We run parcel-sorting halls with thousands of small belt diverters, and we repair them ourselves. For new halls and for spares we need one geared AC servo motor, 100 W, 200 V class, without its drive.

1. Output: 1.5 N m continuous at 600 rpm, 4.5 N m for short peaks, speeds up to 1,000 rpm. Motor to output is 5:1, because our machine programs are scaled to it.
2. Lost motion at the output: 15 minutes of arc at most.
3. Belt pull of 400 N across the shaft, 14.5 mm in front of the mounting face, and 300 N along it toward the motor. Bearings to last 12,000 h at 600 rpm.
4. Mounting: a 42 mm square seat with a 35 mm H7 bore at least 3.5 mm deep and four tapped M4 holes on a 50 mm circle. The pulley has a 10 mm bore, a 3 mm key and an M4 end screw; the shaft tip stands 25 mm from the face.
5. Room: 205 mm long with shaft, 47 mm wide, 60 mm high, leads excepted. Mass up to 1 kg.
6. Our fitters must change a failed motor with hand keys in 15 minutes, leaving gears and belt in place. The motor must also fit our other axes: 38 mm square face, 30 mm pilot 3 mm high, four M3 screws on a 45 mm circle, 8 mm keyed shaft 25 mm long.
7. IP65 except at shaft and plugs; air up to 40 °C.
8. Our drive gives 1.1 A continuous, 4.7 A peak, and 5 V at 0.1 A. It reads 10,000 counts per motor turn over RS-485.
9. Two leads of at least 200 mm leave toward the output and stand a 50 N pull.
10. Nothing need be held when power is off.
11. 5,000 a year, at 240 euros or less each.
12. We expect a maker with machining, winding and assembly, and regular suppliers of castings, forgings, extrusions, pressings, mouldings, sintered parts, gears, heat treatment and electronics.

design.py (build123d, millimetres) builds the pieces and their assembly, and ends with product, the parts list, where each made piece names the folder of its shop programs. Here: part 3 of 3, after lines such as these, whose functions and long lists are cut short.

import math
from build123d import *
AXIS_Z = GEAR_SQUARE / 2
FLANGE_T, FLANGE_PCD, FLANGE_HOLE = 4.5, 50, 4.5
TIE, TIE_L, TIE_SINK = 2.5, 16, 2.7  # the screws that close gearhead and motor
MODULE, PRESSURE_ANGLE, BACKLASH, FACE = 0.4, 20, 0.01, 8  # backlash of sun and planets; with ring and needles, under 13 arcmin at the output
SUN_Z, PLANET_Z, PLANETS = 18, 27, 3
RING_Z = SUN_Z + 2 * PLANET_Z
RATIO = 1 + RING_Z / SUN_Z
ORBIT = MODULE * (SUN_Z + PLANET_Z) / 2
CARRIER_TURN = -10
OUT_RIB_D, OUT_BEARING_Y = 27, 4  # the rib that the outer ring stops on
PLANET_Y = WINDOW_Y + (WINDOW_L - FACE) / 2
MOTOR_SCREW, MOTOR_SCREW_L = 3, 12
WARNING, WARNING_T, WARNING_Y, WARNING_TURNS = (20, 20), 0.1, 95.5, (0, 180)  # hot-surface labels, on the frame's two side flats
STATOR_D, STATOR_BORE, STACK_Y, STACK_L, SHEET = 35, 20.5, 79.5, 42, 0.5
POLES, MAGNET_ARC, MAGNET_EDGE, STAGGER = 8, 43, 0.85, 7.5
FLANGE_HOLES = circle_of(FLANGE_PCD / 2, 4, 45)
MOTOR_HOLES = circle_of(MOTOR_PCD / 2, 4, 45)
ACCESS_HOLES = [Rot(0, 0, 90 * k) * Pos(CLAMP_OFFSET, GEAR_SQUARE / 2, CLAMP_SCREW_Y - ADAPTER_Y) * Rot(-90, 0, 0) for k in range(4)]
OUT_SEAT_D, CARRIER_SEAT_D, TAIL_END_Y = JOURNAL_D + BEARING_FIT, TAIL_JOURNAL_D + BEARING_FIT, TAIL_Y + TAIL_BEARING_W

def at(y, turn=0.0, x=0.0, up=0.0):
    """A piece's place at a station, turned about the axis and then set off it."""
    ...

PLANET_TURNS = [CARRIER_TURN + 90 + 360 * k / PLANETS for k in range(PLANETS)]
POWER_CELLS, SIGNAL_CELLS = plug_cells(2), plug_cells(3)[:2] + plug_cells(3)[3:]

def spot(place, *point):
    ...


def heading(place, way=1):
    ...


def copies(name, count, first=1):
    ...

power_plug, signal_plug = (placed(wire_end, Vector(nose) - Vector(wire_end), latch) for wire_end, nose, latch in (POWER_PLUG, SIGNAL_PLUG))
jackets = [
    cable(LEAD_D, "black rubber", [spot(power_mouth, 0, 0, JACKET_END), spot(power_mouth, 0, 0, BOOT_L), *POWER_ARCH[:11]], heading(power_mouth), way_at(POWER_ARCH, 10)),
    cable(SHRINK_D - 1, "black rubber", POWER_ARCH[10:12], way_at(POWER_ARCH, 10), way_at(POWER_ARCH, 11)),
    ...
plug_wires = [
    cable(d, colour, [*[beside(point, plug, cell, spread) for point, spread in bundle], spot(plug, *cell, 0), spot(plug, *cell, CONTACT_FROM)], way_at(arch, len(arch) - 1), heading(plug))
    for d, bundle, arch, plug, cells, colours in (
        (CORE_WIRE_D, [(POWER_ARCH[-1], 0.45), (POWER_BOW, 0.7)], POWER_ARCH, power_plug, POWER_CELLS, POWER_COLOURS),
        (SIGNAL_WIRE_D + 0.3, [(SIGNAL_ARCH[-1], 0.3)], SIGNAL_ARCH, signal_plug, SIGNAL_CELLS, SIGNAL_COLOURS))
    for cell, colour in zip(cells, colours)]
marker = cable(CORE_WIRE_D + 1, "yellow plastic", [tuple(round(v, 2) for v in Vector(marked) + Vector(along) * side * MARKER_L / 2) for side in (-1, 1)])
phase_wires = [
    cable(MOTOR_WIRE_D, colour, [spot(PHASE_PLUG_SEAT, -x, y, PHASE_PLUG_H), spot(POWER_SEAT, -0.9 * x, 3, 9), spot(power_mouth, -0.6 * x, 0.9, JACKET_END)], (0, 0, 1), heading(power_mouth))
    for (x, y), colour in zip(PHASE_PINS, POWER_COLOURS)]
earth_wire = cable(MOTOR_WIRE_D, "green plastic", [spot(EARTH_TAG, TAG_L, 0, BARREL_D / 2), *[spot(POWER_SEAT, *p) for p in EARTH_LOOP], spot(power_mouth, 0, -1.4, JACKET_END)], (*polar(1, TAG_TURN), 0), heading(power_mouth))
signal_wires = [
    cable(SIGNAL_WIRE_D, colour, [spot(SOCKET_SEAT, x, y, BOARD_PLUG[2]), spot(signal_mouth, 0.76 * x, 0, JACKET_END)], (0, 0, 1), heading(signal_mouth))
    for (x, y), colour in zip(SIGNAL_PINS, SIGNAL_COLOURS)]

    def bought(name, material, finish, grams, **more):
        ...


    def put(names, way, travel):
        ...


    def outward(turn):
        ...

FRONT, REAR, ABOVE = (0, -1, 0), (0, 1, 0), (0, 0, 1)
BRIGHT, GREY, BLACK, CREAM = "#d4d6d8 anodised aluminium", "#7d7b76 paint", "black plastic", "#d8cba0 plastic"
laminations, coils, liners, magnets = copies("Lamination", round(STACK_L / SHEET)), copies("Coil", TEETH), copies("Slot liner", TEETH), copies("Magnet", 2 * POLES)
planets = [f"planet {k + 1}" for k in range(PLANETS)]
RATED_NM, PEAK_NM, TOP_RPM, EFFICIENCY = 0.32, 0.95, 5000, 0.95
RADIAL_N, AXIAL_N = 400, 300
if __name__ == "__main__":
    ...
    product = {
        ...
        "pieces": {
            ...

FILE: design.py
            "Power plug": bought("Mini-Universal MATE-N-LOK plug, 4 pins, 600 V 9 A", "PA6", CREAM, 1.6),
            "Encoder plug": bought("Mini-Universal MATE-N-LOK plug, 6 pins, 600 V 9 A", "PA6", CREAM, 2.2),
            "Plug contact": bought("Mini-Universal MATE-N-LOK crimp terminal", "brass", "tin", 0.15),
            **{name: bought("cable tie 2.5 x 100, nylon, 80 N", "pa66", "natural white nylon", 0.3, flexible=True) for name in ("Front tie", "Rear tie")},
        },
        "bodies": {
            "frame": ["Motor frame-1"],
            "output": ["Carrier-1", "Output key-1", "Output shim-1", "Output circlip-1", "Output bearing inner-1", "Carrier bearing inner-1", *copies("Planet pin", PLANETS)],
            "rotor": ["Motor shaft-1", "Rotor core-1", *magnets, "Magnet band-1", "Front bearing inner-1", "Rear bearing inner-1", "Disc hub-1", "Code disc-1", "Hub screw-1",
                      "Sun gear-1", "Input hub-1", "Input bearing inner-1", "Hub circlip-1", "Clamp ring-1", "Clamp screw-1", "Clamp circlip-1"],
            **{name: [f"Planet-{k + 1}", f"Needle cage-{k + 1}", *copies("Thrust washer", 2, 2 * k + 1)] for k, name in enumerate(planets)},
        },
        # All screws and plugs in metal go in with medium thread-locker, and the faces between frame and bracket and round the gears
        # with sealing compound; the gear room holds 3 g of grease. Only the locker on screws that spin is listed
        "joins": [
            ["Ring gear-1", "Output housing-1", "press"], ["Ring key-1", "Ring gear-1", "press"], ["Output seal-1", "Output housing-1", "press"], ["Output key-1", "Carrier-1", "press"],
            *[[name, "Carrier-1", "press"] for name in ("Output bearing inner-1", "Carrier bearing inner-1", *copies("Planet pin", PLANETS))],
            ["Housing circlip-1", "Output housing-1", "snap"], ["Bore circlip-1", "Adapter-1", "snap"], ["Output circlip-1", "Carrier-1", "snap"],
            ["Hub circlip-1", "Input hub-1", "snap"], ["Clamp circlip-1", "Input hub-1", "snap"],
            ["Sun gear-1", "Input hub-1", "press"], ["Input bearing inner-1", "Input hub-1", "press"],
            ["Clamp ring-1", "Input hub-1", "clamp"], ["Input hub-1", "Motor shaft-1", "clamp"],
            ["Oil seal-1", "Motor frame-1", "press"], ["Rear bearing outer-1", "Rear bracket-1", "glue"],  # retaining compound, which lets go when warmed
            *[[sheet, before, "glue"] for before, sheet in zip(laminations, laminations[1:])],  # their bonding varnish is baked under pressure
            *[[sheet, "Motor frame-1", "press"] for sheet in laminations],  # the stack is shrunk into the frame at 120 C
            *[[name, "Link board-1", "solder"] for name in (*coils, "Phase header-1")],
            *[[name, coil_name, "glue"] for name, coil_name in zip(liners, coils)],  # by the varnish
            *[[name, "Motor shaft-1", "press"] for name in ("Rotor core-1", "Front bearing inner-1", "Rear bearing inner-1")],
            *[[name, "Rotor core-1", "glue"] for name in magnets], ["Magnet band-1", "Magnet-1", "tie"],
            ["Hub screw-1", "Disc hub-1", "glue"], ["Clamp screw-1", "Clamp ring-1", "glue"],  # thread-locker, which a key still undoes
            ["Code disc-1", "Disc hub-1", "glue"], ["Emitter-1", "Encoder base-1", "glue"],
            *[[name, "Encoder board-1", "solder"] for name in ("Emitter-1", "Detector-1", "Board connector-1")],
            ["Phase plug-1", "Phase header-1", "press"], ["Board plug-1", "Board connector-1", "press"], ["Notch tape-1", "Dust ring-1", "glue"],
            *[[name, "Motor frame-1", "glue"] for name in copies("Warning label", len(WARNING_TURNS))],
            *[[name, "Power plug-1" if k < len(POWER_CELLS) else "Encoder plug-1", "press"] for k, name in enumerate(copies("Plug contact", len(POWER_CELLS + SIGNAL_CELLS)))],  # they latch by lances
        ],
        "joints": [
            {"name": "output", "type": "hinge", "on": "frame", "moves": "output", "at": [0, (OUT_BEARING_Y + TAIL_END_Y) / 2, AXIS_Z], "axis": REAR},
            {"name": "rotor", "type": "hinge", "on": "frame", "moves": "rotor", "at": [0, STACK_Y + STACK_L / 2, AXIS_Z], "axis": REAR},
            *[{"name": name, "type": "hinge", "on": "output", "moves": name, "at": spot(at(PLANET_Y + FACE / 2, turn), ORBIT, 0, 0), "axis": REAR} for name, turn in zip(planets, PLANET_TURNS)],
        ],
        "couples": [
            *[{"follows": name, "drive": "output", "ratio": -RING_Z / PLANET_Z, "between": [f"Planet-{k + 1}", "Ring gear-1"], "planet": True} for k, name in enumerate(planets)],
            {"follows": "rotor", "drive": "output", "ratio": RATIO, "between": ["Sun gear-1", "Planet-1"], "planet": True},
        ],
        "drives": [{"joint": "output", "by": ["Coil-1", "Magnet-1"], "rated": round(RATED_NM * RATIO * EFFICIENCY, 2), "peak": round(PEAK_NM * RATIO * EFFICIENCY, 2), "speed": TOP_RPM / RATIO * 6, "brake": False}],
        # Rails, all from the separate servo drive, which also holds the fuses, the overload protection and the stop circuit:
        #   U, V, W: 200 V three-phase, 1.1 A rated, 4.7 A peak; power plug, power lead, phase plug and header, link board, coils (star).
        #   Earth: power plug, power lead, tag, toothed washer and screw on a bare spot of the frame.
        #   5 V, 0.1 A: encoder plug, encoder lead, board plug, encoder board; its 3.3 V regulator feeds emitter, detector, controller and line driver.
        #   Position: RS-485 pair and shield, back through the encoder lead. There is no brake, fan or stop button on the motor.
        # Each lead runs unbroken from plug to plug; it is drawn as lengths of jacket, sleeve and wire
        "cables": [*jackets, *plug_wires, marker, *phase_wires, earth_wire, *signal_wires],
        "order": [
            {"group": "stator", "steps": [
                *[put(sheet, REAR, 5) for sheet in laminations], put("Insulator-1", FRONT, 10), put("Insulator-2", REAR, 10), put(liners, REAR, 50),
                {"put": coils, "in_place": "wound"}, put("Link board-1", REAR, 10)]},
            {"group": "rotor", "steps": [
                {"put": ["Motor shaft-1"]}, put("Rotor core-1", REAR, 70),
                *[put(name, outward(k // POLES * STAGGER + 360 * k / POLES), 10) for k, name in enumerate(magnets)],
                {"put": ["Magnet band-1"], "in_place": "wound"},
                put(["Front bearing inner-1", "Front bearing outer-1"], FRONT, 40), put(["Rear bearing inner-1", "Rear bearing outer-1"], REAR, 20)]},
            {"group": "disc", "steps": [{"put": ["Disc hub-1"]}, put("Code disc-1", REAR, 10)]},
            {"group": "board", "steps": [{"put": ["Encoder board-1"]}, put("Detector-1", FRONT, 10), put("Board connector-1", REAR, 10)]},
            {"group": "motor", "steps": [
                {"put": ["Motor frame-1"]}, put("@stator", REAR, 60), put("Phase header-1", ABOVE, 15), put("Wave washer-1", REAR, 70), put("@rotor", REAR, 100),
                put("Rear bracket-1", REAR, 20), put(copies("Frame screw", 4), REAR, 25), put("Oil seal-1", FRONT, 35),
                put("Encoder base-1", REAR, 15), put("Cover gasket-1", REAR, 20), put("Emitter-1", REAR, 10), put("@disc", REAR, 15), put("Dust ring-1", REAR, 15),
                put("@board", REAR, 10), put(copies("Encoder screw", 2), REAR, 20),
                # Direct current holds the rotor; the hub is drawn back to the detector, let in by 0.3, turned to the edge of U, and locked
                put("Hub screw-1", ABOVE, 20), put("Notch tape-1", ABOVE, 15), put("Encoder cover-1", REAR, 20), put(copies("Cover screw", 4), REAR, 30),
                # Each lead comes finished and tested, with its grip and plugs, and is connected before its outlet goes on
                put("Power gasket-1", ABOVE, 10), put("Earth washer-1", ABOVE, 10), put("Earth tag-1", ABOVE, 10), put("Earth screw-1", ABOVE, 10),
                put(["Phase plug-1", "Power grip-1"], ABOVE, 10), put("Power outlet-1", ABOVE, 15), put(copies("Power outlet screw", 2), ABOVE, 25),
                put("Encoder gasket-1", ABOVE, 10), put(["Board plug-1", "Encoder grip-1"], ABOVE, 10), put("Encoder outlet-1", ABOVE, 15), put(copies("Encoder outlet screw", 2), ABOVE, 25),
                *[put(name, outward(turn), 10) for name, turn in zip(copies("Warning label", len(WARNING_TURNS)), WARNING_TURNS)]]},
            *[{"group": name, "steps": [  # grease keeps the washers in their recesses
                {"put": [f"Planet-{k + 1}"]}, put(f"Needle cage-{k + 1}", REAR, 10), put(f"Thrust washer-{2 * k + 1}", FRONT, 5), put(f"Thrust washer-{2 * k + 2}", REAR, 5)]} for k, name in enumerate(planets)],
            {"group": "carrier", "steps": [
                {"put": ["Carrier-1"]}, *[put(f"@{name}", outward(turn), 15) for name, turn in zip(planets, PLANET_TURNS)],
                put(copies("Planet pin", PLANETS), REAR, 25), put(["Carrier bearing inner-1", "Carrier bearing outer-1"], REAR, 15)]},
            {"group": "ring", "steps": [{"put": ["Ring gear-1"]}, put("Ring key-1", ABOVE, 10)]},
            {"group": "hub", "steps": [
                {"put": ["Input hub-1"]}, put("Sun gear-1", FRONT, 10), put(["Input bearing inner-1", "Input bearing outer-1"], FRONT, 30), put("Hub circlip-1", FRONT, 20)]},
            {"group": "clamp", "steps": [{"put": ["Clamp ring-1"]}, put("Clamp screw-1", ABOVE, 20)]},
            {"group": "adapter", "steps": [{"put": ["Adapter-1"]}, put("@hub", REAR, 45), put("Bore circlip-1", REAR, 25), put("@clamp", REAR, 20), put("Clamp circlip-1", REAR, 15)]},
            {"put": ["Output housing-1"]},
            put(["Output bearing inner-1", "Output bearing outer-1"], REAR, 30), put("Housing shim-1", REAR, 20), put("Housing circlip-1", REAR, 20), put("@ring", REAR, 15),
            put("@carrier", REAR, 60), put("Output shim-1", FRONT, 35), put("Output circlip-1", FRONT, 35), put("Output seal-1", FRONT, 35),
            put("Output key-1", outward(CARRIER_TURN - 90), 10),
            put("Band-1", REAR, 20), put(copies("Housing screw", 4), REAR, 25), put("@adapter", REAR, 25),
            *[{"put": [name], "path": [[0, -TIE_L - TIE_SINK - 0.5, 0], [-x / 2, 0, up / 2]]} for name, (x, up) in zip(copies("Tie screw", 4), FLANGE_HOLES)],
            put("@motor", REAR, 30),  # the clamp screw is drawn tight after the motor screws, to 1.3 N m, through an access hole
            *[{"put": [name], "path": [[0, MOTOR_SCREW_L + 1, 0], [-x, 0, 0]]} for name, (x, up) in zip(copies("Motor screw", 4), MOTOR_HOLES)],
            *[put(name, heading(at(0) * hole), 10) for name, hole in zip(copies("Access plug", 4), ACCESS_HOLES)],
            {"put": ["Power plug-1", "Encoder plug-1"], "from": ABOVE, "travel": 30},
            put(copies("Plug contact", len(POWER_CELLS)), heading(power_plug, -1), 25), put(copies("Plug contact", len(SIGNAL_CELLS), len(POWER_CELLS) + 1), heading(signal_plug, -1), 25),
            {"put": ["Front tie-1", "Rear tie-1"], "in_place": "tied"},
        ],
        "show": [{"move": {"output": 360}, "seconds": 2}, {"move": {"output": 270}, "seconds": 0.8}, {"move": {"output": 180}, "seconds": 0.8}, {"move": {"output": -360}, "seconds": 2.4}],
        "carries": [{"on": ["Carrier-1"], "newtons": RADIAL_N}, {"on": ["Carrier-1"], "newtons": AXIAL_N, "way": list(REAR)}],
        "stands": False, "mounted": ["Output housing-1"],
        "spec": {
            "grams": 900,
            "volts": 200, "watts": 100, "ip": 65, "mates": [["Output housing-1", f"PCD {FLANGE_PCD}"]],
            "loads": [{"joint": "output", "newton_metres": round(PEAK_NM * RATIO * EFFICIENCY, 2)}]},
    }
